We need a telepresence robot for hospitals. Doctors and relatives who can't enter an isolation ward want to drive up to a bed, look at the patient and talk, without a nurse suiting up to hold a tablet. Plan on 150 a year. It carries our standard 9 inch tablet (221 x 145 x 8 mm, 440 g, USB-C in the middle of a short edge) and nothing else. Use the VESA 75 pattern behind the screen, so we can change the holder later.

The screen's centre should be at least 0.9 m up, and the whole thing under 1.25 m tall, within 450 x 450 mm on the floor and under 15 kg, so one person can lift it. With the base standing still, the screen must turn 50 degrees to each side and 20 up and down. It should do 0.7 m/s in a clear corridor and run 5 hours at 25 W average, on 14.4 V, which our service benches use. It has to drive and park on 1:12 ramps, cross 13 mm door sills, and stand on a 10 degree slope facing any way. The dock exists: 24 V on two pads 48 mm apart and 35 mm above the floor, with an infrared beacon at 79 mm.

It works among sick people, so it must notice bed legs, feet and stairs, and stop when it touches something. It needs a latching emergency stop (IEC 60947-5-5) that doesn't cut the call, and staff must be able to roll it away after a stop. It gets wiped with disinfectant every day. We assemble in house and have a small machine shop. Outside, we can call on moulders, thermoformers, foundries, sheet metal and tube shops, printing bureaus, spring makers, painters and board assemblers.

# The design

**1. Loads on a light, tall machine**

I estimate 10.8 kg, or 106 N, with the centre of mass 273 mm up and 76 mm behind the drive axle.
- Ramp of 1:12: 106 x sin 4.76° = 8.8 N, plus about 2 N of rolling drag.
- Sill: each wheel must climb 13 mm.
- A push on the screen, 1,033 mm up. The robot tips at 13 to 15.5 N, so no steady push loads the column much harder than 15 N.

**2. Large wheels meet the sill first**

Two 100 mm drive wheels, 310 mm apart, stand 90 mm ahead of the column. Two 50 mm castors follow.
- Drive wheels amidships with castors at both ends lose. A leading castor with a quarter of the weight needs 26 N x 21.9/12 = 48 N to climb 13 mm. The wheels, with half the weight and a friction of 0.7, give 37 N.
- A single rear castor loses too. A sideways push then tips the robot at about 8.5 N, against 13.5 N with two.

The rear castors carry about 37 N and would need 68 N at the full step, where the wheels grip with 48 N. An acetal runner under the tail, 6 mm off the floor, therefore rides up the sill first. It leaves the castors a step of about 6.5 mm, which takes 34 N. It also catches the tail when someone pushes the robot back. Two nose skids, 14.5 mm up, do the same in front.

**3. Wheel drives**

Each wheel has a 12 V gearmotor: 0.5 N m rated, 1.5 N m peak, 135 rpm.
- Ramp: 10.8 N x 0.05 m / 2 = 0.27 N m per wheel.
- Sill: 69 N on the tyres x 33.6 mm / 2 = 1.16 N m per wheel, briefly. From a standstill that needs a friction of 0.9, so the robot takes sills square, at 0.3 m/s.
- Parking: 0.22 N m per wheel, against a power-off brake that holds 0.65 N m. The 10 degree slope sizes it: askew there, one wheel needs 0.51.

A milled aluminium block seats two 698 bearings, which keep the wheel's load off the gearbox. The tyre's middle is 24 mm outboard of the outer bearing and the bearings are 6 mm apart, so 35 N on the wheel puts 175 N on the outer one.

**4. A scanner in the waist**

A scanner in the front wall sees half a circle, and one on the head misses feet. I put it on the column's axis and let it look out through a 16 mm gap, 169 mm up. Four steel standoffs carry the torso past it. They are waisted to 5 mm in the scan plane, and each hides about 6 degrees. A 15 N push on the screen gives 13 N m there. Over 44 mm and two rods a side that is 147 N each, or 7.5 MPa in the waist, and bending adds up to 12 MPa (3.75 N x 38 mm / 12.3 mm³).

**5. Seeing the floor end, and touching softly**

Six cliff sensors look down from the base. Two range sensors in the chest see the floor 300 mm ahead of the wheels. The motors slow it with at most 0.5 N m per wheel: 20 N / 10.8 kg = 1.85 m/s², where the castors would lift at 2.7. From 0.7 m/s the robot stops in 0.13 m plus reaction time. Down a 1:12 ramp only 20 - 8.8 = 11.2 N slow it, and it takes 0.24 m of the 0.3 m in view. When the stop button lets the brakes fall, their 0.65 N m gives 26 N / 10.8 kg = 2.4 m/s².

Near obstacles it drives at 0.2 m/s. The front bumper slides 12 mm on two rods against two springs of 4 to 15 N, and its switches trip in the first 1.5 mm. Motors and springs together stop the robot about 6 mm later, or 7.5 mm down the ramp, which leaves some 20 or 15 ms for the reaction. Pressure-sensitive edges guard the rear corners, where it reverses at 0.1 m/s.

**6. Spine inside, covers outside**

A load-bearing shell would have to carry the head and still open for service. Instead a 20 x 40 mm aluminium profile, 627 mm long, carries torso and head, and two gussets brace its foot. Three bent ribs hold two ABS shells. At 150 a year, injection tools for covers 745 mm tall are hard to justify. Vacuum forming suits, with both shells off one tool. Printed strips close the seam and take the screws along the rear shell's edges.

**7. Turning the screen**

A servo (0.6 N m rated) turns a hollow spindle through 1:1 gears. Bringing the head's 0.005 kg m² to 90 degrees/s in 0.2 s takes 0.04 N m, and a 10 degree slope adds 0.07 N m. Two 20 x 32 x 7 bearings carry the neck and leave a 14 mm bore for the cables. A pin stops it at 65 degrees, past the working 60.

**8. A nod that doesn't drop**

The head's weight turns it with 110 N mm tilted back, 300 upright and 435 tilted down. A servo alone could hold that, but after a stop only its gear drag would hold the head. A torsion spring gives 44° x 6.5 = 286 N mm upright and follows the weight within about 15 N mm at each end. On a level floor a friction washer holds the rest, with 25 N x 0.2 x 6.3 mm = 31 N mm. On a 10 degree slope up to 100 N mm are left; the servo's gear drag must be measured there, and the washer's spring made stronger if it falls short. The servo can then be limited to 0.4 N m, which is 10 N in the gap under the holder.

**9. Power, stop and cables**

The pack is 14.4 V x 10 Ah = 144 Wh, low in the base on a tray that drops out below. The stop button sits in series with the motor and brake relays, so the tablet keeps its 5 V. It faces upward on the back, between wheels and castors, so pressing it doesn't tip the robot. While a second button is held, the pack lifts the brakes and the robot rolls.

One cable trunk climbs in the scanner's shadow behind a standoff, then up the spine. Tablet and tilt leads pass through the spindle.

**Making**
- Pan and deck: 3 mm steel, laser-cut; the pan is reamed for the drives' dowels.
- Ribs, brackets and plates: aluminium sheet, laser-cut, bent where needed to an inside radius of one thickness. The yoke is 3 mm steel.
- Covers: formed ABS, with 3 degrees of draft on the skirt; edges and openings routed.
- Holder, grips, neck covers, shroud, seam strips, stop hood, rear panel: sintered PA12, which needs no tools.
- Drive blocks: milled, with motor pilot and bearing seat in one set-up.
- Axles, pillars, standoffs, spindle, pan housing: turned. Gears: turned and hobbed.
- Four circuit boards; the power board has heavier copper, to spread the charger's heat.
- Bought: motors, servos, wheels, castors, bearings, pack, sensors, safety edges, buttons, speakers, tablet.

**Assembly**
1. Fit skids, cliff sensors, bumper and both drives to the pan.
2. Add rear panel, boards and battery tray, then pillars and the deck with castors, standoffs and scanner.
3. Build spine, gussets and foot plate aside, and stand them on the standoffs.
4. Add ribs, chest sensors, speakers and chest board.
5. Build the neck, set the gear mesh, and fit holder, spring and tablet.
6. Bond the shells to their bars on the frame, which is the jig.
7. Fit skirts, base cover, shroud and cover tail.

For service, shroud and cover tail unscrew; the base cover then lifts and draws off forward with the torso in place. With one skirt half off too, a drive lifts 25 mm and comes out sideways.

**Check against the brief**
- Floor space 450 x 450: met, 394 x 373 mm over the safety edges. Run forward along the flanks, these 15 mm profiles make it at most 394 + 2 x 15 = 424 mm wide.
- Height under 1.25 m, screen centre at least 0.9 m: met, 1,118 mm at most (tilted back) and 1,005 mm at least (tilted down).
- Under 15 kg: estimated 10.8 kg, to be weighed. Lifting by one person is missed: the spine must get a handle. On the back, 670 mm up, it would sit about 120 mm behind the centre of mass, and the robot would hang nose down by atan(120/397) = 17 degrees. A better place, and a way through the covers and past the cables, have to be worked out.
- Screen 50 and 20 degrees: met, 60 and 25.
- 0.7 m/s: met, 135/60 x 0.314 m = 0.71 m/s at the rated 0.5 N m, where a level floor asks about 0.05.
- 5 hours at 25 W: 0.95 x 144/25 = 5.5 h when new, with 5% left in the pack as the brakes' reserve; to be tested on an aged pack. Below 91% of its capacity 5 h are missed: it must then be changed, or be larger from the start.
- Ramp 1:12: torque and brakes suffice, at 0.27 of 0.5 N m and 0.22 of 0.65. Reversing off its foot leaves under 0.5 mm below the runner, which may scrape; to be tested. If so, the runner's heel must move forward.
- Sill 13 mm: to be tested, above all slow and oblique on a slippery floor, where it may stick. It must then back off for a run, or get larger wheels.
- 10 degree slope: tips at atan(76/273) = 15.6 degrees, nose down, and the brakes need 0.46 of their 0.65 N m. Askew, one wheel needs √(9.2² + (18.4 x 76/310)²) N x 0.05 m = 0.51 N m, which a brake of 0.5 would miss; 0.65 holds a robot of up to 10.8 x 0.65/0.51 = 13.8 kg. It stays short of 2.7 x 10.8 x 0.05 / 2 = 0.73, which would lift the castors in a stop at speed; to be tested, like the tyres' grip. Nose up, with the castors swung forward to 174 mm behind the axle, the wheels carry only 104 - (104 x 76 + 18.4 x 273)/174 = 30 N and need a friction of 18.4/30 = 0.61. Tyres that grip less must give way to softer ones.
- Tablet, VESA 75 and 14.4 V: met, with 222 x 146 mm inside the holder, screws on a 75 mm square and a 14.4 V pack.
- Dock: contacts and beacon receiver line up, but the contacts lie 12 mm behind the faces of the safety edges, so the dock must fit into the 108 mm between these; to be tested. Its width has to be asked; a wider one needs longer contacts.
- Obstacles, stairs, contact at the bumper and safety edges: to be tested. Four narrow sectors abeam are blind to the scanner.
- Contact between the safety edges and above the base: missed. A bed leg fits into the 108 mm gap, and a bed frame can meet torso or screen, unfelt. The rear panel must be sprung and get a switch; a touch sensor for torso and screen has to be worked out.
- Contact on the flanks: missed, they feel no touch when it turns. The safety edges must run forward to the bumper, and the bumper must widen to cover their front ends. But a bumper that slides back feels nothing on its own sides, and in a turn these swing outward ahead of the edges. How they can feel a touch has to be worked out first.
- Emergency stop: it latches and the call goes on; the button's IEC 60947-5-5 certificate is to be checked.
- Rolling it away: the brakes lift while the pack has charge. The push that the 50:1 gears then ask isn't shown; it has to be measured against the 8 N that lift the castors at head height. A fully flat pack leaves the brakes on, and at 12 V the cells are all but empty. The power board therefore cuts off once the pack has stayed under 13.2 V for 10 s, which a sill's short surge doesn't trip. It stays off until 24 V comes in, as the pack's voltage climbs back without load. I reckon on 5% left there: 0.5 Ah / 0.4 A = 1.2 h with the brakes lifted; to be tested.
- Disinfectant: to be tested. A tray under the neck's gap keeps drips off the pan drive.

The main weakness is a push from behind at head height: the castors lift at 8 N, and the robot goes over at about 13 N. Standing firm against such a push is missed. The skids must move forward with the nose, and the wheels and castors outward, as far as 450 mm and the ramp's foot allow; pan, deck, skirts and bumper have to be laid out anew for that. Each 10 mm adds 106 x 10/1033 = 1 N; push tests must show how much is enough. Ballast would help only in the tail, behind the axle, but adds to what one person must lift, so I leave it out.

The model that follows doesn't have the handle, the touch-sensitive flanks, tail and upper body or the longer and wider stance yet; all three hold up its release.

design.py (build123d, millimetres) builds the pieces and their assembly, and ends with product, the parts list, where each made piece names the folder of its shop programs. Its other words: bodies: what moves as one, the first standing still; joins: how the copies of a body hold; joints: a tree, each at 0 in the pose drawn; stops: copies that meet at the end of a range; couples: gears, screws, belts and cables; followers: pushed along until they touch; rolls: how it runs on the floor; springs: their two ends; order: each copy with the way it comes from, and how far; show: about six seconds of the product at work; along: threaded on before the wire is fixed; yearly: how many are made in a year; spec: the ratings, loads, sizes and flows of such a product; drives: what moves each axis; tools: tool points with their payload; harnesses: wires and cables with their ends, holds and runs, cut to length. Part 1 of 5:

FILE: design.py
"""Hospital telepresence robot: two drive wheels, two rear castors, and a tablet on a pan and tilt neck."""

import math
from functools import cache

from build123d import *


X, Y, Z, XN, YN, ZN = (1, 0, 0), (0, 1, 0), (0, 0, 1), (-1, 0, 0), (0, -1, 0), (0, 0, -1)
ABOVE, BELOW = (Align.CENTER, Align.CENTER, Align.MIN), (Align.CENTER, Align.CENTER, Align.MAX)
CUT, KEEP = Mode.SUBTRACT, Mode.INTERSECT
SIDES = 1, -1  # the robot's left and right; its front is -y
CLEAR, SINK = {2: 2.4, 3: 3.4, 4: 4.5, 5: 5.5, 8: 8.4}, {3: 6.72, 4: 8.96}  # clearance holes and ISO 10642 countersinks by screw size
TAP_DRILL, RUN_OUT = {2: 1.6, 3: 2.5, 4: 3.3, 5: 4.2}, 2.5
HEAD_ROOM = {3: 6.5, 4: 8.5}  # counterbores for button heads
CLINCH_HOLE, STANDOFF_HOLE = 5.4, 4.2  # self-clinching M4 nut and M3 standoff
INSERT_L = {3: 5, 4: 8, 5: 9}  # heat-set inserts
LEAD_IN, PRESS, SEAT_PRESS, SLIP, BOND = 0.5, 0.01, 0.007, 0.03, 0.1  # seat: k5 on 8
STEEL_T, THIN_T, BRACKET_T, PLATE_T = 2, 1.5, 2, 3
PENNY_WASHER = 4.3, 25, 1.2

# Base skin
DRAFT, SKIRT_Z, BASE_EDGE_R, BASE_WALL = 3, 18, 8, 2.5  # the rim clears a 13 mm threshold
BASE_FRONT, BASE_REAR, HOLLOW_Z = -197, 163, SKIRT_Z - 10  # the hollow runs on below the rim
BASE_PLAN = (188, BASE_FRONT, 40), (198, -40, 400), (163, BASE_REAR, 64)  # x, y, corner radius
CROWN_Z, NOSE_Y, NOSE_RUN, NOSE_DROP = 115, -110, 76, 23
ARCH_H, ARCH_HALF, ARCH_FROM, ARCH_TO = 28, 108, 90, 142
COVER_INSET, COVER_GAP, COVER_T, LEDGE_W = 13, 0.5, 2.85, 22
SKIRT_PLAN = (194, *BASE_PLAN[0][1:]), *BASE_PLAN[1:]
BUMPER_Y, BUMPER_LAP, BUMPER_DROP, SKIRT_SEAM = -151, 4, 4, 0.8  # the bumper slides into the skirt
SONAR_X, SONAR_Z, SONAR_HOLE, DISH_Y = (126, 0, -126), 56, 16.5, -190
DISHES = ((62, 31), (40, 22)), ((34, 34), (22, 22)), ((62, 31), (40, 22))  # mouth and floor of each
EDGE_Z, EDGE_H, EDGE_D, EDGE_FROM, EDGE_TO = 55, 25, 15, 54, 92  # a safety edge runs round each rear corner, from this x to this y
EDGE_STUB_X, EDGE_STUB_Y, EDGE_STUB_D, EDGE_HOLE = 76, 154, 10, 11
COVER_Z = CROWN_Z + COVER_GAP
COVER_TOP = COVER_Z + COVER_T
COVER_SLOT, TAIL_T, TAIL_PLAY = (120, -34, 10), 5, 0.3  # width, front and radius of a slot behind the post: the cover lifts 30 and draws off forward
SCAN_Z, SCAN_GAP = 169, 16  # the scanner looks out through open air between the post's top and the torso
SHROUD_W, SHROUD_D, SHROUD_R, SHROUD_WALL, SHROUD_FLANGE = 128, 78, 24, 2, (148, 90)
SHROUD_H = SCAN_Z - SCAN_GAP / 2 - COVER_TOP
SHROUD_SEAM, SHROUD_LIP, SHROUD_PLAY, SHROUD_SEAT_Y = 0.2, (1.4, 3), 0.7, 33.5  # its halves part at the sides and are screwed from behind
SHROUD_BOSS, SHROUD_BOSS_D, SADDLE_D = (34, 28.5, 151), 9, (7, 12)

# Torso skin: x, z and corner radius at the seam and at the edge of the face
SEAM = (97, 177, 16), (125, 226, 30), (71, 922, 34)
FACE = (91, 182, 14), (95, 230, 120), (63, 892, 16)
BELLY_Y, CHEST_Y = -84, -56  # depths
FACE_R, TORSO_EDGE_R, TORSO_WALL, TORSO_SEAM, BEVEL_LEAN = 560, 10, 2.8, 1.2, 20
SLOT_W, SLOT_H, SLOT_Z, MIC_D, MIC_Z = 78, 18, 346, 7, 626
GRILLE_W, GRILLE_H, GRILLE_Z, GRILLE_HOLE, GRILLE_PITCH = 40, 134, 726, 1.6, 5
STOP_Y, STOP_Z, STOP_HOLE = 78, 870, 22.3  # IEC 60947-5 panel hole; the button is pressed down, between wheels and castors
HOOD_W, HOOD_Z, HOOD_KNEE, HOOD_WALL, HOOD_SCREW, HOOD_BOSS_D, STOP_LEAD_HOLE = 44, 738, 835, 2.5, (14, 820), 11, (18, 772)
NECK_OPENING, HEM_OPENING = 77, (125, 66, 10)
SCREW_PORT, VENT, VENT_Z, RELEASE_Z = 9, (56, 4), range(588, 629, 10), 700  # in the back
STRIP_LAP, STRIP_T, STRIP_WEB, STRIP_SPLIT, STRIP_PLAY, BEAD_SUNK = 13, 1.6, (2.4, 14), 550, 0.2, 0.5  # web: thickness, depth under the skin; inside the seam
SEAM_SCREW_Y, SEAM_SCREW_Z, SEAM_BOSS_D = 7, (250, 400, 650, 860), 9

# Neck and head skin, facing straight ahead
PAN_POSE, PAN_RANGE, PAN_STOP, TILT_RANGE, TILT_STOP = -10, 60, 65, 25, 28
TILT_Y, TILT_Z, HEAD_Z = -14, 973, 1033
NECK_ROWS = (892, 74, 0), (908, 74, 0), (920, 73, 0), (930, 68, -2), (940, 63, -6), (950, 60, -9), (959, 59, -11)  # z, diameter, y
NECK_WALL, KNUCKLE_R, KNUCKLE_W = 1.8, 24, 43.6
HOLDER_W, HOLDER_H, HOLDER_R, HOLDER_D, HOLDER_WALL, HOLDER_Y = 226, 150, 11, 17, 2, -51
TABLET_W, TABLET_H, TABLET_T, TABLET_R, SCREEN, SCREEN_T, SCREEN_ROOM = 221, 145, 8, 8.5, (194, 126), 1, 1.1
GRIP_SPAN, GRIP_H, GRIP_R, GRIP_LIP, GRIP_LIP_T = 246, 42, 6, 6, 2.4

# Chassis: the drive wheels carry the pan, the castors the deck
PAN_Z, PAN_T, PAN_INSET, BUMPER_TRAVEL = 22, 3, 5, 12
PAN_TOP = PAN_Z + PAN_T
PAN_PLAN = (BASE_PLAN[0][0], BASE_FRONT + BUMPER_TRAVEL, 55), *BASE_PLAN[1:]
CASTORS = [(s * 117, 106) for s in SIDES]
CASTOR_D, CASTOR_W, CASTOR_TRAIL, CASTOR_H, CASTOR_HEAD, CASTOR_STEM, CASTOR_AXLE = 50, 18, 22, 70, 36, 15, 6
CASTOR_HOLE, CASTOR_CORNER = 99, (88, 86)
DECK_Z, DECK_TOP = CASTOR_H, CASTOR_H + PLATE_T
DECK_PLAN = (58, -30, 4), (58, -58, 3), (76, -58, 6), (76, 60, 20), (137, 86, 12), (137, 130, 16), (47, 130, 4), (47, 110, 6)
PILLAR_D, PILLAR_L, POST_L, ROD_TAP = 10, DECK_Z - PAN_TOP, 117, 12
PILLARS = [(s * x, y) for s in SIDES for x, y in ((68, -50), (68, 24), (56, 121))]
POST_X, POST_Y, POST_TAP_Z, POST_WAIST = 46, 22, 129, (5, 6)  # waist: diameter and length, in the scanner's plane
POSTS = [(s * POST_X, y) for s in SIDES for y in (-POST_Y, POST_Y)]
TRUNK_D = 6.6
TRUNK = [v * (1 + (PILLAR_D + TRUNK_D) / 2 / math.hypot(*POSTS[1])) for v in POSTS[1]]  # it climbs in the scanner's shadow of the left rear standoff
SKIDS, SKID_D, SKID_H = [(s * 130, -173) for s in SIDES], 14, 7.5  # they catch the nose when the robot is pushed from behind
RUNNER_W, RUNNER_Z, RUNNER_NOSE_Z, RUNNER_SEAT = 12, 6, 14.5, 3  # it lifts the castors half way up a sill, and catches the tail when the robot is pushed back
RUNNER_Y = 1, 30, 72, 152, 157  # its nose, the ramp's two ends, its heel and its tail
BLOCK_W, BLOCK_D, BLOCK_H, BLOCK_SCREW, BLOCK_SIDE_Y, BLOCK_REAR_X = 18, 18, 18, 13, (-120, 8), 73
COVER_POSTS, COVER_POST_D, MAGNET = [(s * 66, -116) for s in SIDES], 12, (8, 3)
COVER_POST_L = COVER_Z - BOND - MAGNET[1] - PAN_TOP
COVER_STAYS, STAY_D, STAY_L = [(s * 67, y) for s in SIDES for y in (92, 123)], 8, COVER_Z - DECK_TOP
BATTERY, BATTERY_Y, BATTERY_LEAD_Y, BATTERY_PAD, STRAP_X, STRAP_W, PAD_SQUEEZE = (116, 70, 40), 58, 43, (104, 62, 3), 32, 16, 0.9
HAT_FOOT, HAT_SCREW = 18, 12  # a strap's foot and screw, from the leg's inside
STRAP_SPAN, BATTERY_Z = BATTERY[1] + 1, PAN_Z + BATTERY_PAD[2] - PAD_SQUEEZE
TRAY_L, TRAY_LIP, TRAY_SCREWS, HATCH, HATCH_NOTCH = 114, (50, 16), (99, 96), (122, 73), 8
PANEL_SCREW_X, PANEL_SCREW_IN = 44.5, 11
PANEL_W, PANEL_TOP, PANEL_Y, PANEL_T, PANEL_R, PANEL_FOOT, PANEL_PLAY = 100, 90, 161.5, 3, 5, 14, 0.5
CONTACT_X, CONTACT_Z, CONTACT_D, CONTACT_H, CONTACT_L = 24, 35, 14, 3, 12
PANEL_ROW_Z, DOCK_EYE_Z, SWITCH_X, JACK_X, SWITCH_L, JACK_L, SONAR_L = 56, 79, 25.5, -25.5, 22, 16, 18
CLIFFS = [(s * x, y, s * turn) for x, y, turn in ((158, -158, 0), (57, 143, 90), (161, 69, 50)) for s in SIDES]  # ahead of the tyres, behind the castors, and outboard of them
CLIFF, CLIFF_PITCH = (14, 9, 12), 21
SCANNER_W, SCANNER_H, SCANNER_BODY, SCANNER_EAR, SCANNER_PITCH = 38, 34, 20, 3, 47
SCANNER_Z = SCAN_Z - (SCANNER_BODY + SCANNER_H) / 2
SHELF_W, SHELF_BACK, SHELF_WING, SHELF_WINDOW = 58, 21, 12, (14, 9, 2)

# Bumper slides: the sonar nuts clamp the carrier to the dishes' floors
CARRIER_W, CARRIER_H, CARRIER_T = 284, 32, 4
CARRIER_Y = DISH_Y + BASE_WALL + CARRIER_T
GUIDE_X, GUIDE_Y, GUIDE_Z, GUIDE_W, GUIDE_L, GUIDE_SCREWS = 104, CARRIER_Y + BUMPER_TRAVEL, 64, 16, 44, (7, 37)
GUIDE_ROD_D, GUIDE_ROD_L, GUIDE_BORE, GUIDE_FLARE = 8, GUIDE_L + BUMPER_TRAVEL, 8.4, 3.5  # the flare lets one corner go in alone
BUMP_SPRING_Z, GUIDE_POCKET = 46, (11, 14)
BUMP_SPRING = dict(wire=0.9, outer=10, active_coils=8, free_length=30, fitted_length=GUIDE_POCKET[1] + BUMPER_TRAVEL)
BUMP_SWITCH, BUMP_SWITCH_PITCH, LEVER_HINGE, LEVER_FREE, LEVER_HOME = (19.8, 10.2, 6.4), 9.5, (-8.6, 7.6, 3.2), 12.5, 2
BUMP_TAGS = -8, 0.8, 8  # common, normally open, normally closed
BUMP_SWITCH_Y, BUMP_SWITCH_Z, LEVER_HELD = GUIDE_L - 8.6, 52, 3  # the rod's washer holds the lever in, and lets it go in the first 1.5 of the stroke
TAPPING_D, TAPPING_PILOT = 2.2, 1.9

# Wheel drives: x counts outboard; each motor stands over its output shaft
AXLE_Y, TRACK, WHEEL_D, WHEEL_W, RIM_D, HUB_L = -90, 310, 100, 24, 82, 20
WHEEL_X, AXLE_H = (TRACK - WHEEL_W) / 2, WHEEL_D / 2 - PAN_TOP
DRIVE_X, DRIVE_L, DRIVE_W, DRIVE_H = 96, 41, 36, 52
DRIVE_SCREWS, DRIVE_DOWELS = [(s * 12, z) for s in SIDES for z in (7, DRIVE_L - 7)], [(s * 12, DRIVE_L / 2) for s in SIDES]  # across the block's foot, and along it
DOWEL_D, DOWEL_SLIP, DOWEL_DEPTH, DRIVE_TAP = 3, 3.05, 8, 10
AXLE_D, AXLE_COLLAR, AXLE_FLAT, WHEEL_FLAT, WHEEL_SPACER = 8, 11, 0.5, 1, (8.1, 11)
AXLE_SOCKET_D, AXLE_SOCKET_L, AXLE_SOCKET_DEPTH, SET_SCREW_X, SET_SCREW_L = 15, 19, 15, 113, 5
WHEEL_BEARING = 8, 11.5, 19, 6  # 698: bore, inner ring, outside, width
WHEEL_CLIP, WHEEL_CLIP_GROOVE = (1, 2.2, 4.1, 2, 5), (20, 1.1)  # DIN 472, 19: thickness, beam, lug, plier hole, gap
SEAT_DEPTH, CHAMBER_D, KEY_PORT = 15, 17, 7
SEAT_X = DRIVE_X + DRIVE_L - SEAT_DEPTH
MOTOR_D, MOTOR_OFF, MOTOR_RING, MOTOR_BOSS, MOTOR_SHAFT, MOTOR_SHAFT_L, MOTOR_L = 37, 7, 31, 12, 6, 21, (24, 55, 73, 86)  # lengths over gears, motor, brake and encoder
MOTOR_PILOT, MOTOR_BOSS_L, MOTOR_SOCKET = 12.05, 6, (28, 0, -79)
MOTOR_HOLES = [(MOTOR_OFF + MOTOR_RING / 2 * math.cos(math.radians(a)), MOTOR_RING / 2 * math.sin(math.radians(a))) for a in (60, 120, 240, 300, 0, 180)]
WELL_R, WELL_W, WELL_WALL, WELL_WINDOW, WELL_SCREWS, WHEEL_SLOT = 53, 32, 2.1, (30, 34, 4), ((-18, 0), (23, 0)), (28, 92)  # window: height, width, middle

# Boards: outline, screw pattern and the middle on the pan
BOARD_T, BOARD_R, BOARD_HOLE, BOARD_Z, MOUNT_H = 1.6, 3, 3.2, PAN_Z + 10, 3.4
POWER_BOARD = (90, 86), (82, 78), (120, 11)
CONTROL_BOARD = (90, 72), (82, 64), (-120, 14)
DRIVER_BOARD = (110, 38), (102, 30), (0, -50)  # between deck and motors, open from above
CHEST_BOARD, CHEST_BOARD_Z, CHEST_STANDOFF, SOCKET_PEG = ((76, 96), (20, 60)), 608, (4.7, 14, 8), (0, -43.3)  # standoff: flats, length, stud

# Torso frame
FOOT_Z, FOOT_PLATE, FOOT_T = DECK_TOP + POST_L, (106, 80, 16), 4
SPINE_Z, SPINE_TOP, SPINE_CELL, SPINE_VOID, SPINE_TAP = FOOT_Z + FOOT_T, 821, 20, (5.6, 16, 1), 12.5  # profile 20 x 40, slot 6
SPINE_SLOT = (3.1, 0), (3.1, 1.6), (5.5, 1.6), (5.5, 3.3), (2.8, 6)  # half width by depth
SPINE_FACE = SPINE_CELL / 2
SPINE_CORES = [(s * SPINE_FACE, 0) for s in SIDES]
GUSSET_W, GUSSET_H, GUSSET_FOOT, GUSSET_HOLES, GUSSET_FEET = 68, 80, 20, (24, 68), ((13, -26), (13, 26))
RIB_Z, RIB_TAB, RIB_SCREW, RIB_GAP, RIB_WINDOW = (288, 508, 795), 18, 11, 7.5, 30
BAR_W, BAR_H, BAR_D, BAR_SEAT, BAR_SCREW_X = 86, 14, 14, 11, 35
SCREW_PORTS = [(s * BAR_SCREW_X, z + THIN_T - RIB_SCREW) for z in RIB_Z for s in SIDES]
DEPTH_SENSOR, DEPTH_SENSOR_PITCH, SENSOR_HAT = (24, 24, 20), 16, (36, 39, 32)  # hat: span, rise, width
FLOOR_EYE_X, FLOOR_EYE_UP, FLOOR_EYE_BACK, FLOOR_EYE_DIP, FLOOR_EYE_TOE = 26, 2, 3.5, 45, 25  # from the slot, each sees the floor 300 ahead of a drive wheel
FLOOR_EYE_D, FLOOR_EYE_PITCH, FLOOR_EYE_L, EYE_BOSS = 8, 1, 26, (14, 14)  # boss: diameter, length
EYE_CARRIER_W, EYE_CARRIER_T, BARREL_HOLE = 74, 3, 12.4
MASK_LAP, MASK_PLAY, DEPTH_PORT, DEPTH_PORT_FLARE = 4, 0.4, (20, 9.6), 35
STOP_DEPTH, STOP_TRAVEL = 24, 4
SPEAKER_W, SPEAKER_CUT, SPEAKER_PITCH, SPEAKER_GAP, SPEAKER_T, SPEAKER_TAGS = 40, 37, 33, 46, 1.5, (0, -17, -6)
BAFFLE_L, BAFFLE_W, GASKET_T, GASKET_RIM, GASKET_SQUEEZE, LIGHT_FOOT, LIGHT_SCREW = 104, 56, 6, 6, 1.6, 15, 9

# Pan joint
NECK_BASE_X, NECK_PLATE, NECK_NOTCH = (-26, 52), (56, 72, 8), (18, 11)
NECK_RODS, NECK_ROD_D, NECK_ROD_L = [(s * 16, y) for s in SIDES for y in (-28, 28)], 8, 50
MESH_SETTING = 1.6  # the neck plate slides in slots, and is screwed down with a 0.1 shim between the teeth
NECK_BASE_TOP = SPINE_TOP + PLATE_T
NECK_PLATE_Z = NECK_BASE_TOP + NECK_ROD_L
HOUSING_Z = NECK_PLATE_Z + PLATE_T
SERVO, SERVO_NOSE, SERVO_HOLES = (45, 25, 35), 10, [(x, s * 8.5) for x in (-6, 26) for s in SIDES]
HORN_D, HORN_H, HORN_RING, SPLINE_D = 20, 4, 14, 6  # 25-tooth spline
HORN_RECESS, GEAR_SPIGOT, GEAR_BORE = (8, 2), 1.5, 5
HORN_HOLES = [(s * HORN_RING / 2, 0) for s in SIDES] + [(0, s * HORN_RING / 2) for s in SIDES]
MODULE, TEETH, GEAR_W, BACKLASH, GEAR_HUB = 1, 36, 7, 0.1, (30, 8)
GEAR_Z = NECK_BASE_TOP + SERVO[2] + HORN_H
PAN_BEARING = 20, 23.8, 32, 7  # 6804: bore, inner ring, outside, width
HOUSING_D, HOUSING_H, HOUSING_FLOOR, HOUSING_BORE, HOUSING_SPIGOT, HOUSING_TAP = 50, 28, 3, 29, (33, 2.5), 7
HOUSING_SCREWS = [(i * 15, j * 15) for i in SIDES for j in SIDES]
SPACER_L, HOUSING_GROOVE, SPINDLE_GROOVE = 7, (33.7, 1.3), (19, 1.3)  # DIN 472, 32 and DIN 471, 20
HOUSING_CLIP = 1.2, 3.2, 5.4, 2.5, 6.6  # DIN 472, 32: thickness, beam, lug, plier hole, gap
OUTER_SPACER, INNER_SPACER = (29, 31.9), (20.1, 23.5)
BEARING_Z = HOUSING_Z + HOUSING_FLOOR
STACK_L = 2 * PAN_BEARING[3] + SPACER_L
SPINDLE_Z, SPINDLE_BORE, SPINDLE_FLAT, SPINDLE_FLAT_L, SPINDLE_SHOULDER, FLANGE_D, FLANGE_Z, FLANGE_T = 854, 14, 0.6, 9, 22, 52, 906, 5
FLANGE_TAP, FLANGE_TAP_ANGLE = 6.5, 22
STOP_RADIUS, STOP_ANGLE, STOP_SLOT = 21.3, 45, (3.4, 2.4)  # the pin is shut in between the yoke's foot and the slot's floor
DRIP_D, DRIP_H, DRIP_WALL, DRIP_FLOOR, DRIP_BOSS, DRIP_SCREWS = 88, 13, 1.5, 3, 8, [(0, s * 31) for s in SIDES]

# Tilt joint and head
YOKE_Z, YOKE_X, YOKE_FOOT, YOKE_SCREWS = FLANGE_Z + FLANGE_T, -19.5, 17, [(x, s * 12) for x in (-7, 11) for s in SIDES]
YOKE_FRONT, YOKE_BACK = ((-17, 924, 4), (-27, 942, 6), (-27, 955, 3)), ((1, 987, 8), (1, 948, 10), (17, 924, 4))
YOKE_HUB_R, YOKE_JAW, YOKE_JAW_BACK = 14, (12, 21), (19, 10)  # jaws: along the stop bar's radius, and across it
CHEEK_X = YOKE_X + PLATE_T + SERVO[2] + HORN_H  # inside of the tilt bracket
CHEEK_R, VESA, WEB_W, LEAD_SLOT = 13, 75, 88, (8, 50, 73)  # VESA 75; slot: width, length, middle from the head's centre
WEB_RELIEF = 40, 6  # diameter, depth
IDLER = 4, 5.2, 8, 3  # MF84: bore, inner ring, outside, width
IDLER_FLANGE, PIVOT_PILOT, PIVOT_PILOT_L, PIVOT_NECK, PIVOT_CAP, PIVOT_RING = (9.2, 0.6), 16, 2.2, 10, (26, 2.1), 21
PIVOT_PLAY = 0.7  # along the axis: from the pivot's tip to the servo, and from its step to the idler
FRICTION_WASHER, CURVED_WASHER_T = (10.2, 15, 3), 0.3  # both ride in on the pivot, through the cheek
TILT_BAR_RADIUS, TILT_BAR_D, TILT_BAR_HEAD, TILT_PAD_D, TILT_PAD_L = 18, 5, (8, 17), 7, 5.5
# The head's weight turns it with 110 N mm tilted back, 300 upright and 435 tilted down; the balance spring answers with 6.5 N mm a degree
BALANCE_WIRE, BALANCE_COIL, BALANCE_TURNS, BALANCE_PITCH, BALANCE_LEG, BALANCE_PRELOAD = 1.6, 16.5, 3, 1.8, 17, 44
ARBOR_D, ARBOR_L, ARBOR_SHOULDER, ARBOR_TAP, ANCHOR_RADIUS, ANCHOR_EAR = 13, 8, (16.5, 2.2), 8, 17, 4.3
NECK_SCREW_X, NECK_SCREW_Z, NECK_BOSS_D, NECK_SEAT, NECK_SEAM, NECK_LEAD_SLOT = 25, 921, 9, 4.5, 0.3, (12, 34, 11)
HOLDER_RIB, HOLDER_BEAM, TABLET_PAD, TABLET_SQUEEZE = 6.5, 3, (18, 44, 3), 0.9
TABLET_PADS = [(i * 90, j * VESA / 2) for i in SIDES for j in SIDES]
TABLET_LIFT = HOLDER_RIB + TABLET_PAD[2] - TABLET_SQUEEZE
GRIP_SCREWS = [(s * 117.5, y) for s in SIDES for y in (-14.5, 14.5)]
PLUG_W, PLUG_OUT, PLUG_TAIL, LEAD_LIFT = 12, 7, 10, 5.2


# ---------------------------------------------------------------- shared features

def slope(degrees):
    return math.tan(math.radians(degrees))


def ring_of(diameter, count, start=0):
    return [(diameter / 2 * math.cos(a), diameter / 2 * math.sin(a)) for a in (math.radians(start + 360 * k / count) for k in range(count))]


def corners(w, h, x=0, y=0):
    return [(x + i * w / 2, y + j * h / 2) for i in SIDES for j in SIDES]


def at(x, y, z, up=Z, along=None):
    """A place whose z points along up."""
    return Plane((x, y, z), x_dir=along or (Y if abs(up[0]) > 0.9 else X), z_dir=up).location


def level(spots, z, up=Z):
    return [at(x, y, z, up) for x, y in spots]


def both(x, y):
    return [(s * x, y) for s in SIDES]


def behind(places, depth):
    """Facing the other way, on the far side of a wall."""
    return [place * at(0, 0, -depth, ZN) for place in places]


def outline(points):
    """A polygon of (x, y, corner radius)."""
    turn = sum(a[0] * b[1] - a[1] * b[0] for a, b in zip(points, [*points[1:], points[0]]))
    with BuildSketch() as sketch:
        Polygon(*[p[:2] for p in (points if turn > 0 else points[::-1])], align=None)
        for x, y, r in points:
            if r:
                fillet(sketch.vertices().sort_by_distance((x, y, 0))[0], r)
    return sketch.sketch


def symmetric(half, inset=0):
    with BuildSketch() as sketch:
        add(outline([*half, *[(-x, y, r) for x, y, r in half[::-1]]]))
        if inset:
            offset(amount=-inset)
    return sketch.sketch


def arc_slot(radius, swing, width):
    """The track of a stop pin that swings each way from +y."""
    with BuildSketch() as slot:
        with BuildLine(mode=Mode.PRIVATE):
            track = CenterArc((0, 0), radius, 90 - swing, 2 * swing)
        SlotArc(track, width)
    return slot.sketch


def drills(places, d, depth=None):
    """What holes take away: blind below each place, or through a wall on both sides of it."""
    with BuildPart() as holes:
        with Locations(*places):
            Cylinder(d / 2, depth, align=BELOW) if depth else Cylinder(d / 2, 12)
    return holes.part


def tapped(places, d, depth):
    """Blind threads, with the tap drill's run-out."""
    with BuildPart() as holes:
        add(drills(places, d, depth))
        add(drills(places, TAP_DRILL[d], depth + RUN_OUT))
    return holes.part


def insert_holes(places, d):
    return drills(places, d + 1, INSERT_L[d] + 1.5)


def turned(outside, inside=()):
    """A body of revolution about z from its outer and inner lines of (diameter, z), both rising."""
    inside = inside or [(0, outside[0][1]), (0, outside[-1][1])]
    with BuildPart() as body:
        with BuildSketch(Plane.XZ):
            Polygon(*[(d / 2, z) for d, z in (*outside, *inside[::-1])], align=None)
        revolve(axis=Axis.Z)
    return body.part


def land(d, z0, z1, start=0, end=0):
    """One diameter of a turned line, with its chamfers; those of a bore are negative."""
    return [*([(d - 2 * start, z0)] if start else []), (d, z0 + abs(start)), (d, z1 - abs(end)), *([(d - 2 * end, z1)] if end else [])]


def strip(line, t, width):
    """Sheet bent along a middle line in XZ, at an inner radius of its thickness."""
    with BuildPart() as sheet:
        with BuildSketch(Plane.XZ):
            with BuildLine():
                FilletPolyline(*line, radius=1.5 * t)
            trace(line_width=t)
        extrude(amount=width / 2, both=True)
    return sheet.part


def hat(span, rise, width, t, foot, lean=0):
    """A hat section on z = 0; span and rise are its inside."""
    leg, end, top = (span + t) / 2, span / 2 + foot, rise + t / 2
    with BuildPart() as sheet:
        add(strip([(-end, t / 2), (-leg, t / 2), (-leg, top + leg * slope(lean)), (leg, top - leg * slope(lean)), (leg, t / 2), (end, t / 2)], t, width))
        fillet([e for e in sheet.edges().filter_by(Axis.Z) if abs(e.center().X) > end - 0.1], 3)
    return sheet.part


def flange(a, b, height, t, down=False):
    """A square flange on a sheet that lies on z = 0; the bend starts on the line a to b and runs out to its right."""
    along = Vector(*b) - Vector(*a)
    with BuildPart() as tab:
        with BuildSketch(Plane.XZ):
            with Locations((0, 1.5 * t)):
                Circle(2 * t)
                Circle(t, mode=CUT)
                Rectangle(2 * t, 2 * t, align=(Align.MIN, Align.MAX), mode=KEEP)
            with Locations((t, 1.5 * t)):
                Rectangle(t, height - 2 * t, align=Align.MIN)
        extrude(amount=along.length / 2, both=True)
        fillet(tab.edges().filter_by(Axis.X).group_by(Axis.Z)[-1], 3)
    return Plane(Vector(*a, t / 2) + along / 2, x_dir=(along.Y, -along.X, 0), z_dir=ZN if down else Z) * tab.part


# ---------------------------------------------------------------- base skin

def crown_z(x, y):
    """Height of the base's top: level, falling to the nose, and arched over each wheel."""
    t = min(max((abs(x) - ARCH_FROM) / (ARCH_TO - ARCH_FROM), 0), 1)
    arch = t**3 * (10 - 15 * t + 6 * t * t) * max(1 - ((y - AXLE_Y) / ARCH_HALF) ** 2, 0) ** 3
    return CROWN_Z - NOSE_DROP * max((NOSE_Y - y) / NOSE_RUN, 0) ** 3 + ARCH_H * arch


@cache
def under_crown(lift):
    """All that lies under the base's top, when that is moved out by lift."""
    def point(x, y):
        normal = Vector(crown_z(x - 0.5, y) - crown_z(x + 0.5, y), crown_z(x, y - 0.5) - crown_z(x, y + 0.5), 1)
        return Vector(x, y, crown_z(x, y)) + normal.normalized() * lift

    net = [[point(x, y) for y in range(-204, 181, 12)] for x in range(-210, 211, 10)]
    with BuildPart() as body:
        extrude(Face.make_surface_from_array_of_points(net, tol=0.03, min_deg=3, max_deg=3), amount=200, dir=ZN)
    return body.part


@cache
def base_skin(inset, foot=SKIRT_Z, half=SKIRT_PLAN, drop=0):
    with BuildPart() as skin:
        loft([Pos(0, 0, z) * symmetric(half, inset + (z - SKIRT_Z) * slope(DRAFT)) for z in (foot, CROWN_Z + 2 * ARCH_H)], ruled=True)
        add(under_crown(-inset - drop), mode=KEEP)
        fillet(skin.faces().filter_by(lambda f: f.center().Z > CROWN_Z / 2).sort_by(SortBy.AREA)[-1].edges(), BASE_EDGE_R - inset)
    return skin.part


@cache
def bumper_skin(inset, foot=SKIRT_Z, back=BUMPER_Y):
    """The base's nose with the three sonar dishes."""
    with BuildPart() as skin:
        add(base_skin(inset, foot, BASE_PLAN, BUMPER_DROP))
        split(bisect_by=Plane.XZ.offset(-back))
        for x, (mouth, floor) in zip(SONAR_X, DISHES):
            for y, (w, h) in (BASE_FRONT + 0.5, mouth), (DISH_Y, floor):
                with BuildSketch(Plane((x, y + inset, SONAR_Z), x_dir=X, z_dir=YN)):
                    Ellipse((w + 0.8 * inset) / 2, (h + inset) / 2) if w != h else Circle((w + inset) / 2)
            loft(mode=CUT)
    return skin.part


def panel_outline(grow):
    """The rear panel, mirrored about the skirt's rim so that it runs on below."""
    with BuildSketch(Plane((0, BASE_REAR, SKIRT_Z), x_dir=X, z_dir=Y)) as panel:
        RectangleRounded(PANEL_W + 2 * grow, 2 * (PANEL_TOP - SKIRT_Z + grow), PANEL_R)
    return panel.sketch


@cache
def whole_skirt():
    with BuildPart() as skirt:
        add(base_skin(0))
        add(base_skin(BASE_WALL, HOLLOW_Z), mode=CUT)
        extrude(symmetric(BASE_PLAN, LEDGE_W), amount=2 * CROWN_Z, mode=CUT)
        split(bisect_by=Plane.XZ.offset(BUMPER_LAP - BUMPER_Y), keep=Keep.BOTTOM)
        extrude(panel_outline(PANEL_PLAY), amount=10, both=True, mode=CUT)  # for the rear panel
        add(drills(level(both(EDGE_STUB_X, BASE_REAR), EDGE_Z, Y), EDGE_HOLE), mode=CUT)  # for the safety edges' sockets
    return skirt.part


def make_left_skirt():
    with BuildPart() as half:
        add(whole_skirt())
        split(bisect_by=Plane.YZ.offset(SKIRT_SEAM / 2), keep=Keep.TOP)
    return half.part


def make_right_skirt():
    with BuildPart() as half:
        add(whole_skirt())
        split(bisect_by=Plane.YZ.offset(-SKIRT_SEAM / 2), keep=Keep.BOTTOM)
    return half.part


def make_bumper():
    with BuildPart() as bumper:
        add(bumper_skin(0))
        add(bumper_skin(BASE_WALL, HOLLOW_Z, BUMPER_Y + 8), mode=CUT)
        add(drills(AT["Sonar"], SONAR_HOLE), mode=CUT)
    return bumper.part


def cover_slot():
    width, front, r = COVER_SLOT
    return symmetric([(width / 2, front, r), (width / 2, BASE_REAR, r)])


def make_base_cover():
    with BuildPart() as cover:
        with BuildSketch():
            add(symmetric(BASE_PLAN, COVER_INSET))
            add(cover_slot(), mode=CUT)
            with Locations(*COVER_STAYS):
                Circle(CLEAR[4] / 2, mode=CUT)
        extrude(amount=2 * CROWN_Z)
        add(under_crown(COVER_GAP + COVER_T), mode=KEEP)
        add(under_crown(COVER_GAP), mode=CUT)
    return cover.part


def tail_outline():
    return symmetric([(SHROUD_FLANGE[0] / 2, y, 3) for y in (SHROUD_FLANGE[1] / 2 + TAIL_PLAY, BASE_REAR - COVER_INSET)])


def make_cover_tail():
    """Fills the cover's slot behind the post, and laps over both its edges."""
    with BuildPart() as tail:
        extrude(tail_outline(), amount=TAIL_T)
        with Locations(*both(COVER_SLOT[0] - TAIL_PLAY, 0)):
            Box(COVER_SLOT[0], 2 * BASE_REAR, COVER_T, align=ABOVE, mode=CUT)
        add(drills(COVER_STAYS, CLEAR[4]), mode=CUT)
    return tail.part


def shroud_skin(inset):
    with BuildPart() as skin:
        with BuildSketch():
            RectangleRounded(SHROUD_W - 2 * inset, SHROUD_D - 2 * inset, SHROUD_R - inset)
        extrude(amount=SHROUD_H - inset)
    return skin.part


def shroud_half(side):
    """On the cover's top; side is the sign of its y. Its lid closes round the scanner and the standoffs."""
    with BuildPart() as half:
        add(shroud_skin(0))
        fillet(half.edges().group_by(Axis.Z)[-1], SHROUD_WALL / 2)
        Box(*SHROUD_FLANGE, SHROUD_WALL, align=ABOVE)
        add(shroud_skin(SHROUD_WALL), mode=CUT)
        with BuildSketch():
            RectangleRounded(SCANNER_W + 2 * SHROUD_PLAY, SCANNER_W + 2 * SHROUD_PLAY, 6)
            with Locations(*both(POST_X, 0)):
                SlotCenterToCenter(2 * POST_Y, PILLAR_D + 2 * SHROUD_PLAY, rotation=90)
        extrude(amount=SHROUD_H, mode=CUT)
        split(bisect_by=Plane((0, side * SHROUD_SEAM / 2, 0), z_dir=(0, side, 0)))
    return half.part


SHROUD_BOSSES = level(both(*SHROUD_BOSS[:2]), SHROUD_BOSS[2] - COVER_TOP, Y)
SHROUD_SEATS = level(both(SHROUD_BOSS[0], SHROUD_SEAT_Y), SHROUD_BOSS[2] - COVER_TOP, Y)
SADDLE_SEATS = level(both(POST_X, SHROUD_SEAT_Y), POST_TAP_Z - COVER_TOP, Y)


def make_shroud_front():
    """Two long bosses reach back to the rear half, and a lip inside each wall lines the two up."""
    (t, lap), wall = SHROUD_LIP, SHROUD_W / 2 - SHROUD_WALL
    with BuildPart() as front:
        add(shroud_half(-1))
        with Locations(*SHROUD_BOSSES):
            Cylinder(SHROUD_BOSS_D / 2, SHROUD_BOSS[1] + (SHROUD_D - SHROUD_WALL) / 2, align=BELOW)
        with BuildSketch():
            with Locations(*both(wall - SHROUD_SEAM - t / 2, -lap / 2)):
                Rectangle(t, 3 * lap)
            with Locations(*both(wall, -lap - SHROUD_SEAM / 4)):
                Rectangle(t, 2 * lap - SHROUD_SEAM / 2)
        extrude(amount=SHROUD_H - SHROUD_WALL - SHROUD_PLAY)
        add(insert_holes(SHROUD_BOSSES, 3), mode=CUT)
    return front.part


def make_shroud_rear():
    """A saddle is screwed to each rear standoff."""
    reach, gap = SHROUD_D / 2 - SHROUD_BOSS[1], SHROUD_SEAT_Y - POST_Y
    with BuildPart() as bosses:
        with Locations(*SHROUD_BOSSES):
            Cylinder(SHROUD_BOSS_D / 2, reach, align=ABOVE)
        with Locations(*SADDLE_SEATS):
            Cylinder(SADDLE_D[0] / 2, gap, align=BELOW)
            with Locations((0, 0, -SHROUD_WALL)):
                Cylinder(SADDLE_D[1] / 2, reach, align=ABOVE)
        add(shroud_skin(SHROUD_WALL / 2), mode=KEEP)
    with BuildPart() as rear:
        add(shroud_half(1))
        add(bosses.part)
        with BuildSketch():
            with Locations(*POSTS):
                Circle(PILLAR_D / 2)
            with Locations((TRUNK[0], 0)):
                SlotCenterToCenter(2 * TRUNK[1], TRUNK_D + 2 * SHROUD_PLAY, rotation=90)
        extrude(amount=SHROUD_H, mode=CUT)
        for d, seats in (3, SHROUD_SEATS), (4, SADDLE_SEATS):
            add(drills(seats, CLEAR[d], gap), mode=CUT)
            add(drills(behind(seats, 0), HEAD_ROOM[d], reach), mode=CUT)
    return rear.part


@cache
def make_skirt_block():
    """Bonded to the skirt's wall, which passes through the origin and leans toward -y."""
    with BuildPart() as block:
        with BuildSketch(Plane.YZ):
            Polygon((-BLOCK_D, 0), (-BOND, 0), (-BOND - BLOCK_H * slope(DRAFT), BLOCK_H), (-BLOCK_D / 3, BLOCK_H), (-BLOCK_D, BLOCK_H * 2 / 3), align=None)
        extrude(amount=BLOCK_W / 2, both=True)
        add(insert_holes([at(0, -BLOCK_SCREW, 0, ZN)], 4), mode=CUT)
    return block.part


@cache
def make_cover_post():
    with BuildPart() as post:
        Cylinder(COVER_POST_D / 2, COVER_POST_L, align=ABOVE)
        add(insert_holes([at(0, 0, 0, ZN)], 4), mode=CUT)
        add(drills([(0, 0, COVER_POST_L)], MAGNET[0] + BOND, MAGNET[1]), mode=CUT)
    return post.part


# ---------------------------------------------------------------- chassis

def plan(*names):
    """Where the copies of these pieces stand, seen from above."""
    return [(p.position.X, p.position.Y) for name in names for p in AT[name]]


def battery_hatch():
    """Lets the pack out below, with its straps and its lead."""
    with BuildSketch() as hatch:
        RectangleRounded(*HATCH, 3)
        with GridLocations(2 * STRAP_X, 0, 2, 1):
            RectangleRounded(STRAP_W + 2, STRAP_SPAN + 2 * HAT_FOOT + 2, 3)
        with Locations((HATCH[0] / 2, BATTERY_LEAD_Y - BATTERY_Y)):
            Circle(HATCH_NOTCH)
    return hatch.sketch


def make_chassis_pan():
    with BuildPart() as pan:
        with BuildSketch():
            add(symmetric(PAN_PLAN, PAN_INSET))
            with Locations(*[(s * (CASTOR_CORNER[0] + CASTOR_HOLE / 2), CASTOR_CORNER[1] + CASTOR_HOLE / 2) for s in SIDES]):
                Rectangle(CASTOR_HOLE, CASTOR_HOLE, mode=CUT)
            with Locations(*CASTORS):
                Circle(CASTOR_HOLE / 2, mode=CUT)
            fillet([v for v in vertices() if abs(abs(v.X) - CASTOR_CORNER[0]) < 0.01 or abs(v.Y - CASTOR_CORNER[1]) < 0.01], 2)
            with Locations(*[(s * TRACK / 2, AXLE_Y) for s in SIDES]):
                RectangleRounded(*WHEEL_SLOT, 4, mode=CUT)
            with Locations(*[Location((x, y), turn) for x, y, turn in CLIFFS]):
                RectangleRounded(CLIFF[0] - 1, CLIFF[1] - 2, 2, mode=CUT)
            for d, spots in (CLEAR[5], PILLARS), (CLEAR[4], plan(*PAN_SCREWS)), (STANDOFF_HOLE, plan("Board standoff")):
                with Locations(*spots):
                    Circle(d / 2, mode=CUT)
            for d, spots in (CLINCH_HOLE, plan("Tray nut")), (DOWEL_SLIP, plan("Drive dowel")), (2, plan("Cliff screw")), (RUNNER_W, plan("Runner nut")):
                with Locations(*spots):
                    Circle(d / 2, mode=CUT)
            with Locations((0, BATTERY_Y)):
                add(battery_hatch(), mode=CUT)
        extrude(amount=PAN_T)
    return pan.part


SKID_LINE = land(SKID_D, 0, SKID_H, 0, 3)


@cache
def make_nose_skid():
    return turned(SKID_LINE, land(4, 0, SKID_H))


TRAY_Z, RUNNER_SCREWS = PAN_Z - STEEL_T, [(0, BATTERY_Y + s * TRAY_SCREWS[1] / 2) for s in SIDES]


def runner_profile():
    (nose, ramp, sole, heel, tail), step = RUNNER_Y, BATTERY_Y + TRAY_L / 2 + 2
    return Plane.YZ * outline([(nose, TRAY_Z, 0), (nose, RUNNER_NOSE_Z, 4), (ramp, RUNNER_NOSE_Z, 20), (sole, RUNNER_Z, 40), (heel, RUNNER_Z, 4),
                               (tail, RUNNER_NOSE_Z, 4), (tail, PAN_Z, 0), (step + 8, PAN_Z, 0), (step, TRAY_Z, 8)])


def make_tail_runner():
    """Screwed under the battery tray; its tail bears on the pan."""
    seats = level(RUNNER_SCREWS, TRAY_Z - RUNNER_SEAT)
    with BuildPart() as runner:
        extrude(runner_profile(), amount=RUNNER_W / 2, both=True)
        add(drills(seats, CLEAR[4]), mode=CUT)
        add(drills(seats, HEAD_ROOM[4], TRAY_Z), mode=CUT)
    return runner.part


@cache
def make_battery_strap():
    with BuildPart() as strap:
        add(hat(STRAP_SPAN, BATTERY[2] + 2 * (BATTERY_PAD[2] - PAD_SQUEEZE), STRAP_W, STEEL_T, HAT_FOOT))
        add(drills([(s * (STRAP_SPAN / 2 + HAT_SCREW), 0) for s in SIDES], CLINCH_HOLE), mode=CUT)
    return strap.part


def make_battery_tray():
    """Carries the strapped pack, and shuts the pan's hatch from below."""
    half, (lip_w, lip_h) = BATTERY[0] / 2 + 0.3 - STEEL_T, TRAY_LIP
    with BuildPart() as tray:
        with BuildSketch():
            RectangleRounded(2 * half, TRAY_L, 6)
            with Locations(*corners(2 * STRAP_X, STRAP_SPAN + 2 * HAT_SCREW), *corners(*TRAY_SCREWS)):
                Circle(CLEAR[4] / 2, mode=CUT)
            with Locations(*[(x, y - BATTERY_Y) for x, y in RUNNER_SCREWS]):
                Circle(CLINCH_HOLE / 2, mode=CUT)
        extrude(amount=STEEL_T)
        for s in SIDES:
            add(flange((s * half, -s * lip_w / 2), (s * half, s * lip_w / 2), lip_h, STEEL_T))
    return tray.part


def pad(w, h, t):
    with BuildPart() as foam:
        with BuildSketch():
            RectangleRounded(w, h, 3)
        extrude(amount=t)
    return foam.part


@cache
def make_battery_pad():
    return pad(*BATTERY_PAD)


def make_deck():
    with BuildPart() as deck:
        with BuildSketch():
            add(symmetric(DECK_PLAN))
            for d, spots in (CLEAR[5], PILLARS + POSTS), (CLEAR[8], CASTORS), (CLEAR[4], COVER_STAYS):
                with Locations(*spots):
                    Circle(d / 2, mode=CUT)
        extrude(amount=PLATE_T)
    return deck.part


def tapped_rod(d, length, thread):
    with BuildPart() as rod:
        add(turned(land(d, 0, length, LEAD_IN, LEAD_IN)))
        add(tapped([at(0, 0, length), at(0, 0, 0, ZN)], thread, ROD_TAP), mode=CUT)
    return rod.part


@cache
def make_pillar():
    return tapped_rod(PILLAR_D, PILLAR_L, 5)


@cache
def make_cover_stay():
    return tapped_rod(STAY_D, STAY_L, 4)


WAIST_LINE = [(d, SCAN_Z - DECK_TOP + z / 2) for d, z in ((PILLAR_D, -SCAN_GAP), (POST_WAIST[0], -POST_WAIST[1]), POST_WAIST, (PILLAR_D, SCAN_GAP))]
POST_TAP = at(0, PILLAR_D / 2, POST_TAP_Z - DECK_TOP, Y)


@cache
def make_post_standoff():
    """Its cross thread takes the scanner's bracket or the shroud, and a tommy bar while its end screws are tightened."""
    with BuildPart() as post:
        add(tapped_rod(PILLAR_D, POST_L, 5))
        add(turned(land(2 * PILLAR_D, WAIST_LINE[0][1], WAIST_LINE[-1][1]), WAIST_LINE), mode=CUT)
        add(drills([POST_TAP], 4, PILLAR_D), mode=CUT)
    return post.part


SHELF = at(0, 0, SCANNER_Z - BRACKET_T, Z, Y)
SHELF_SEATS = level(both(POST_X, -POST_Y - PILLAR_D / 2 - BRACKET_T), POST_TAP_Z, YN)


def make_scanner_bracket():
    """A shelf between the standoffs, which draws out forward with the scanner; x points to the rear."""
    t, home = BRACKET_T, SHELF.inverse()
    web, screw_z = -POST_Y - (PILLAR_D + t) / 2, POST_TAP_Z - SHELF.position.Z
    with BuildPart() as bracket:
        add(strip([(SHELF_BACK, t / 2), (web, t / 2), (web, screw_z)], t, SHELF_W))
        fillet(bracket.edges().filter_by(Axis.Z).group_by(Axis.X)[-1], 3)
        with BuildSketch(Plane((web, 0, screw_z), x_dir=Y, z_dir=X)):
            RectangleRounded(2 * POST_X + SHELF_WING, SHELF_WING, 3)
        extrude(amount=t / 2, both=True)
        with BuildSketch(home * SCANNER * SCANNER_SOCKET):
            RectangleRounded(*SHELF_WINDOW)
        extrude(amount=t, mode=CUT)
        add(drills([home * seat for seat in SHELF_SEATS], CLEAR[4]), mode=CUT)
        add(drills([(0, s * SCANNER_PITCH / 2) for s in SIDES], CLEAR[3]), mode=CUT)
    return bracket.part


def make_rear_panel():
    """Its outer face lies on y = 0 and its feet on z = 0."""
    top = PANEL_TOP - PAN_TOP
    with BuildPart() as panel:
        with Locations((0, -PANEL_T / 2, SKIRT_Z - PAN_TOP)):
            Box(PANEL_W, PANEL_T, PANEL_TOP - SKIRT_Z, align=ABOVE)
        fillet(panel.edges().filter_by(Axis.Y).group_by(Axis.Z)[-1], PANEL_R)
        with BuildSketch(Plane.YZ.offset(PANEL_SCREW_X), Plane.YZ.offset(-PANEL_SCREW_X)):
            Polygon((-PANEL_T - PANEL_FOOT, 0), (-PANEL_T, 0), (-PANEL_T, top * 2 / 3), (-PANEL_T - PANEL_FOOT, 12), align=None)
        extrude(amount=PANEL_W / 2 - PANEL_SCREW_X, both=True)
        add(insert_holes([at(s * PANEL_SCREW_X, -PANEL_SCREW_IN, 0, ZN) for s in SIDES], 4), mode=CUT)
        add(drills([at(s * CONTACT_X, 0, CONTACT_Z - PAN_TOP, Y) for s in SIDES], 4.3), mode=CUT)
        add(drills([at(x, 0, z - PAN_TOP, Y) for x, z in ((0, DOCK_EYE_Z), (JACK_X, PANEL_ROW_Z))], BARREL_HOLE), mode=CUT)
        add(drills([at(x, 0, PANEL_ROW_Z - PAN_TOP, Y) for x in (0, SWITCH_X)], SONAR_HOLE), mode=CUT)
    return panel.part


CONTACT_LINE = [*land(4, -CONTACT_L, -1.6, LEAD_IN), *land(3, -1.6, 0), *land(CONTACT_D, 0, CONTACT_H, 0, 1)]


@cache
def make_charge_contact():
    return turned(CONTACT_LINE)


def make_bumper_carrier():
    """About the middle sonar, with its back on z = 0."""
    with BuildPart() as carrier:
        with BuildSketch():
            RectangleRounded(CARRIER_W, CARRIER_H, 10)
            with Locations(*[(x, 0) for x in SONAR_X]):
                Circle(SONAR_HOLE / 2, mode=CUT)
            with Locations(*both(GUIDE_X, BUMP_SPRING_Z - SONAR_Z)):
                Circle(2, mode=CUT)
        extrude(amount=CARRIER_T)
        with Locations(*level(both(GUIDE_X, GUIDE_Z - SONAR_Z), CARRIER_T)):
            CounterSinkHole(CLEAR[4] / 2, SINK[4] / 2, counter_sink_angle=90)
    return carrier.part


@cache
def make_guide_rod():
    return tapped_rod(GUIDE_ROD_D, GUIDE_ROD_L, 4)

@cache
def make_bumper_guide():
    """Its front, which stops the carrier, lies on y = 0; the switch goes on either side."""
    rod = GUIDE_Z - PAN_TOP
    with BuildPart() as guide:
        Box(GUIDE_W, GUIDE_L, rod + GUIDE_W / 2, align=(Align.CENTER, Align.MIN, Align.MIN))
        fillet(guide.edges().filter_by(Axis.Y).group_by(Axis.Z)[-1], 4)
        for y, flare in (0, 0.2), (GUIDE_L, GUIDE_FLARE):
            with BuildSketch(Plane((0, y, rod), x_dir=X, z_dir=Y)):
                SlotCenterToCenter(flare, GUIDE_BORE)
        loft(ruled=True, mode=CUT)
        add(drills([at(0, 0, BUMP_SPRING_Z - PAN_TOP, YN)], *GUIDE_POCKET), mode=CUT)
        add(insert_holes([at(0, y, 0, ZN) for y in GUIDE_SCREWS], 4), mode=CUT)
        add(drills([at(GUIDE_W / 2, BUMP_SWITCH_Y, BUMP_SWITCH_Z - PAN_TOP + s * BUMP_SWITCH_PITCH / 2, X) for s in SIDES], TAPPING_PILOT, GUIDE_W), mode=CUT)
    return guide.part


def coil(spring):
    return make_ring(spring["outer"] - 2 * spring["wire"], spring["outer"], spring["fitted_length"])


def make_bumper_spring():
    return coil(BUMP_SPRING)


def board(size, pattern, *_):
    with BuildPart() as bare:
        with BuildSketch():
            RectangleRounded(*size, BOARD_R)
            with Locations(*corners(*pattern)):
                Circle(BOARD_HOLE / 2, mode=CUT)
        extrude(amount=BOARD_T)
    return bare.part


def make_power_board():
    return board(*POWER_BOARD)


def make_controller_board():
    return board(*CONTROL_BOARD)


def make_driver_board():
    return board(*DRIVER_BOARD)


def make_chest_board():
    with BuildPart() as bare:
        add(board(*CHEST_BOARD))
        add(drills([SOCKET_PEG], 3), mode=CUT)  # peg of the Micro-Fit socket
    return bare.part


# ---------------------------------------------------------------- wheel drive: z runs outboard along the axle, x upward

def under_drive(spots):
    return [at(-AXLE_H, y, z, XN) for y, z in spots]


KEY_PORT_MOUTH = at(DRIVE_H - AXLE_H, 0, SET_SCREW_X - DRIVE_X, X)


def drive_profile():
    return outline([(x, s * DRIVE_W / 2, 1) for x, s in ((-AXLE_H, -1), (DRIVE_H - AXLE_H, -1), (DRIVE_H - AXLE_H, 1), (-AXLE_H, 1))])


@cache
def make_drive_block():
    """One stepped bore centres the motor's boss and seats both bearings."""
    with BuildPart() as block:
        extrude(drive_profile(), amount=DRIVE_L)
        for d, depth in (MOTOR_PILOT, DRIVE_L), (CHAMBER_D, DRIVE_L - MOTOR_BOSS_L), (WHEEL_BEARING[2], SEAT_DEPTH):
            add(drills([(0, 0, DRIVE_L)], d, depth), mode=CUT)
        chamfer([e for f in block.faces().filter_by(Axis.Z) if f.area > 1000 for w in f.inner_wires() for e in w.edges()], LEAD_IN)
        with Locations((0, 0, DRIVE_L - SEAT_DEPTH + 2 * WHEEL_BEARING[3])):
            Cylinder(WHEEL_CLIP_GROOVE[0] / 2, WHEEL_CLIP_GROOVE[1], align=ABOVE, mode=CUT)
        add(drills(level(MOTOR_HOLES[:4], DRIVE_L), CLEAR[3], DRIVE_L), mode=CUT)
        add(tapped(level(WELL_SCREWS, DRIVE_L), 3, DRIVE_TAP), mode=CUT)
        add(tapped(under_drive(DRIVE_SCREWS), 4, DRIVE_TAP), mode=CUT)
        add(drills(under_drive(DRIVE_DOWELS), DOWEL_D, DOWEL_DEPTH), mode=CUT)
        add(drills([KEY_PORT_MOUTH], KEY_PORT, DRIVE_H - AXLE_H), mode=CUT)
    return block.part


AXLE_SEAT, AXLE_HUB = 2 * WHEEL_BEARING[3], WHEEL_X - SEAT_X
AXLE_END = AXLE_HUB + HUB_L - 0.3
AXLE_LINE = [*land(AXLE_SOCKET_D, -AXLE_SOCKET_L, -1.5, LEAD_IN), *land(AXLE_COLLAR, -1.5, 0),
             *land(AXLE_D + SEAT_PRESS, 0, AXLE_SEAT), *land(AXLE_D - SLIP, AXLE_SEAT + 0.5, AXLE_END, 0, LEAD_IN)]
AXLE_BORE = land(MOTOR_SHAFT + SLIP, -AXLE_SOCKET_L, AXLE_SOCKET_DEPTH - AXLE_SOCKET_L, -LEAD_IN)
AXLE_SET_SCREW, AXLE_FLAT_FROM = at(AXLE_SOCKET_D / 2, 0, SET_SCREW_X - SEAT_X, X), AXLE_HUB + 2


@cache
def make_axle():
    """Its socket takes the motor's shaft."""
    with BuildPart() as axle:
        add(turned(AXLE_LINE))
        add(turned(AXLE_BORE), mode=CUT)
        add(drills([AXLE_SET_SCREW], 4, AXLE_SOCKET_D / 2), mode=CUT)
        with Locations((0, AXLE_D - WHEEL_FLAT, AXLE_FLAT_FROM)):
            Box(AXLE_D, AXLE_D, HUB_L, align=ABOVE, mode=CUT)
        add(tapped([(0, 0, AXLE_END)], 4, ROD_TAP), mode=CUT)
    return axle.part


def make_wheel_spacer():
    return make_ring(*WHEEL_SPACER, AXLE_HUB - AXLE_SEAT)
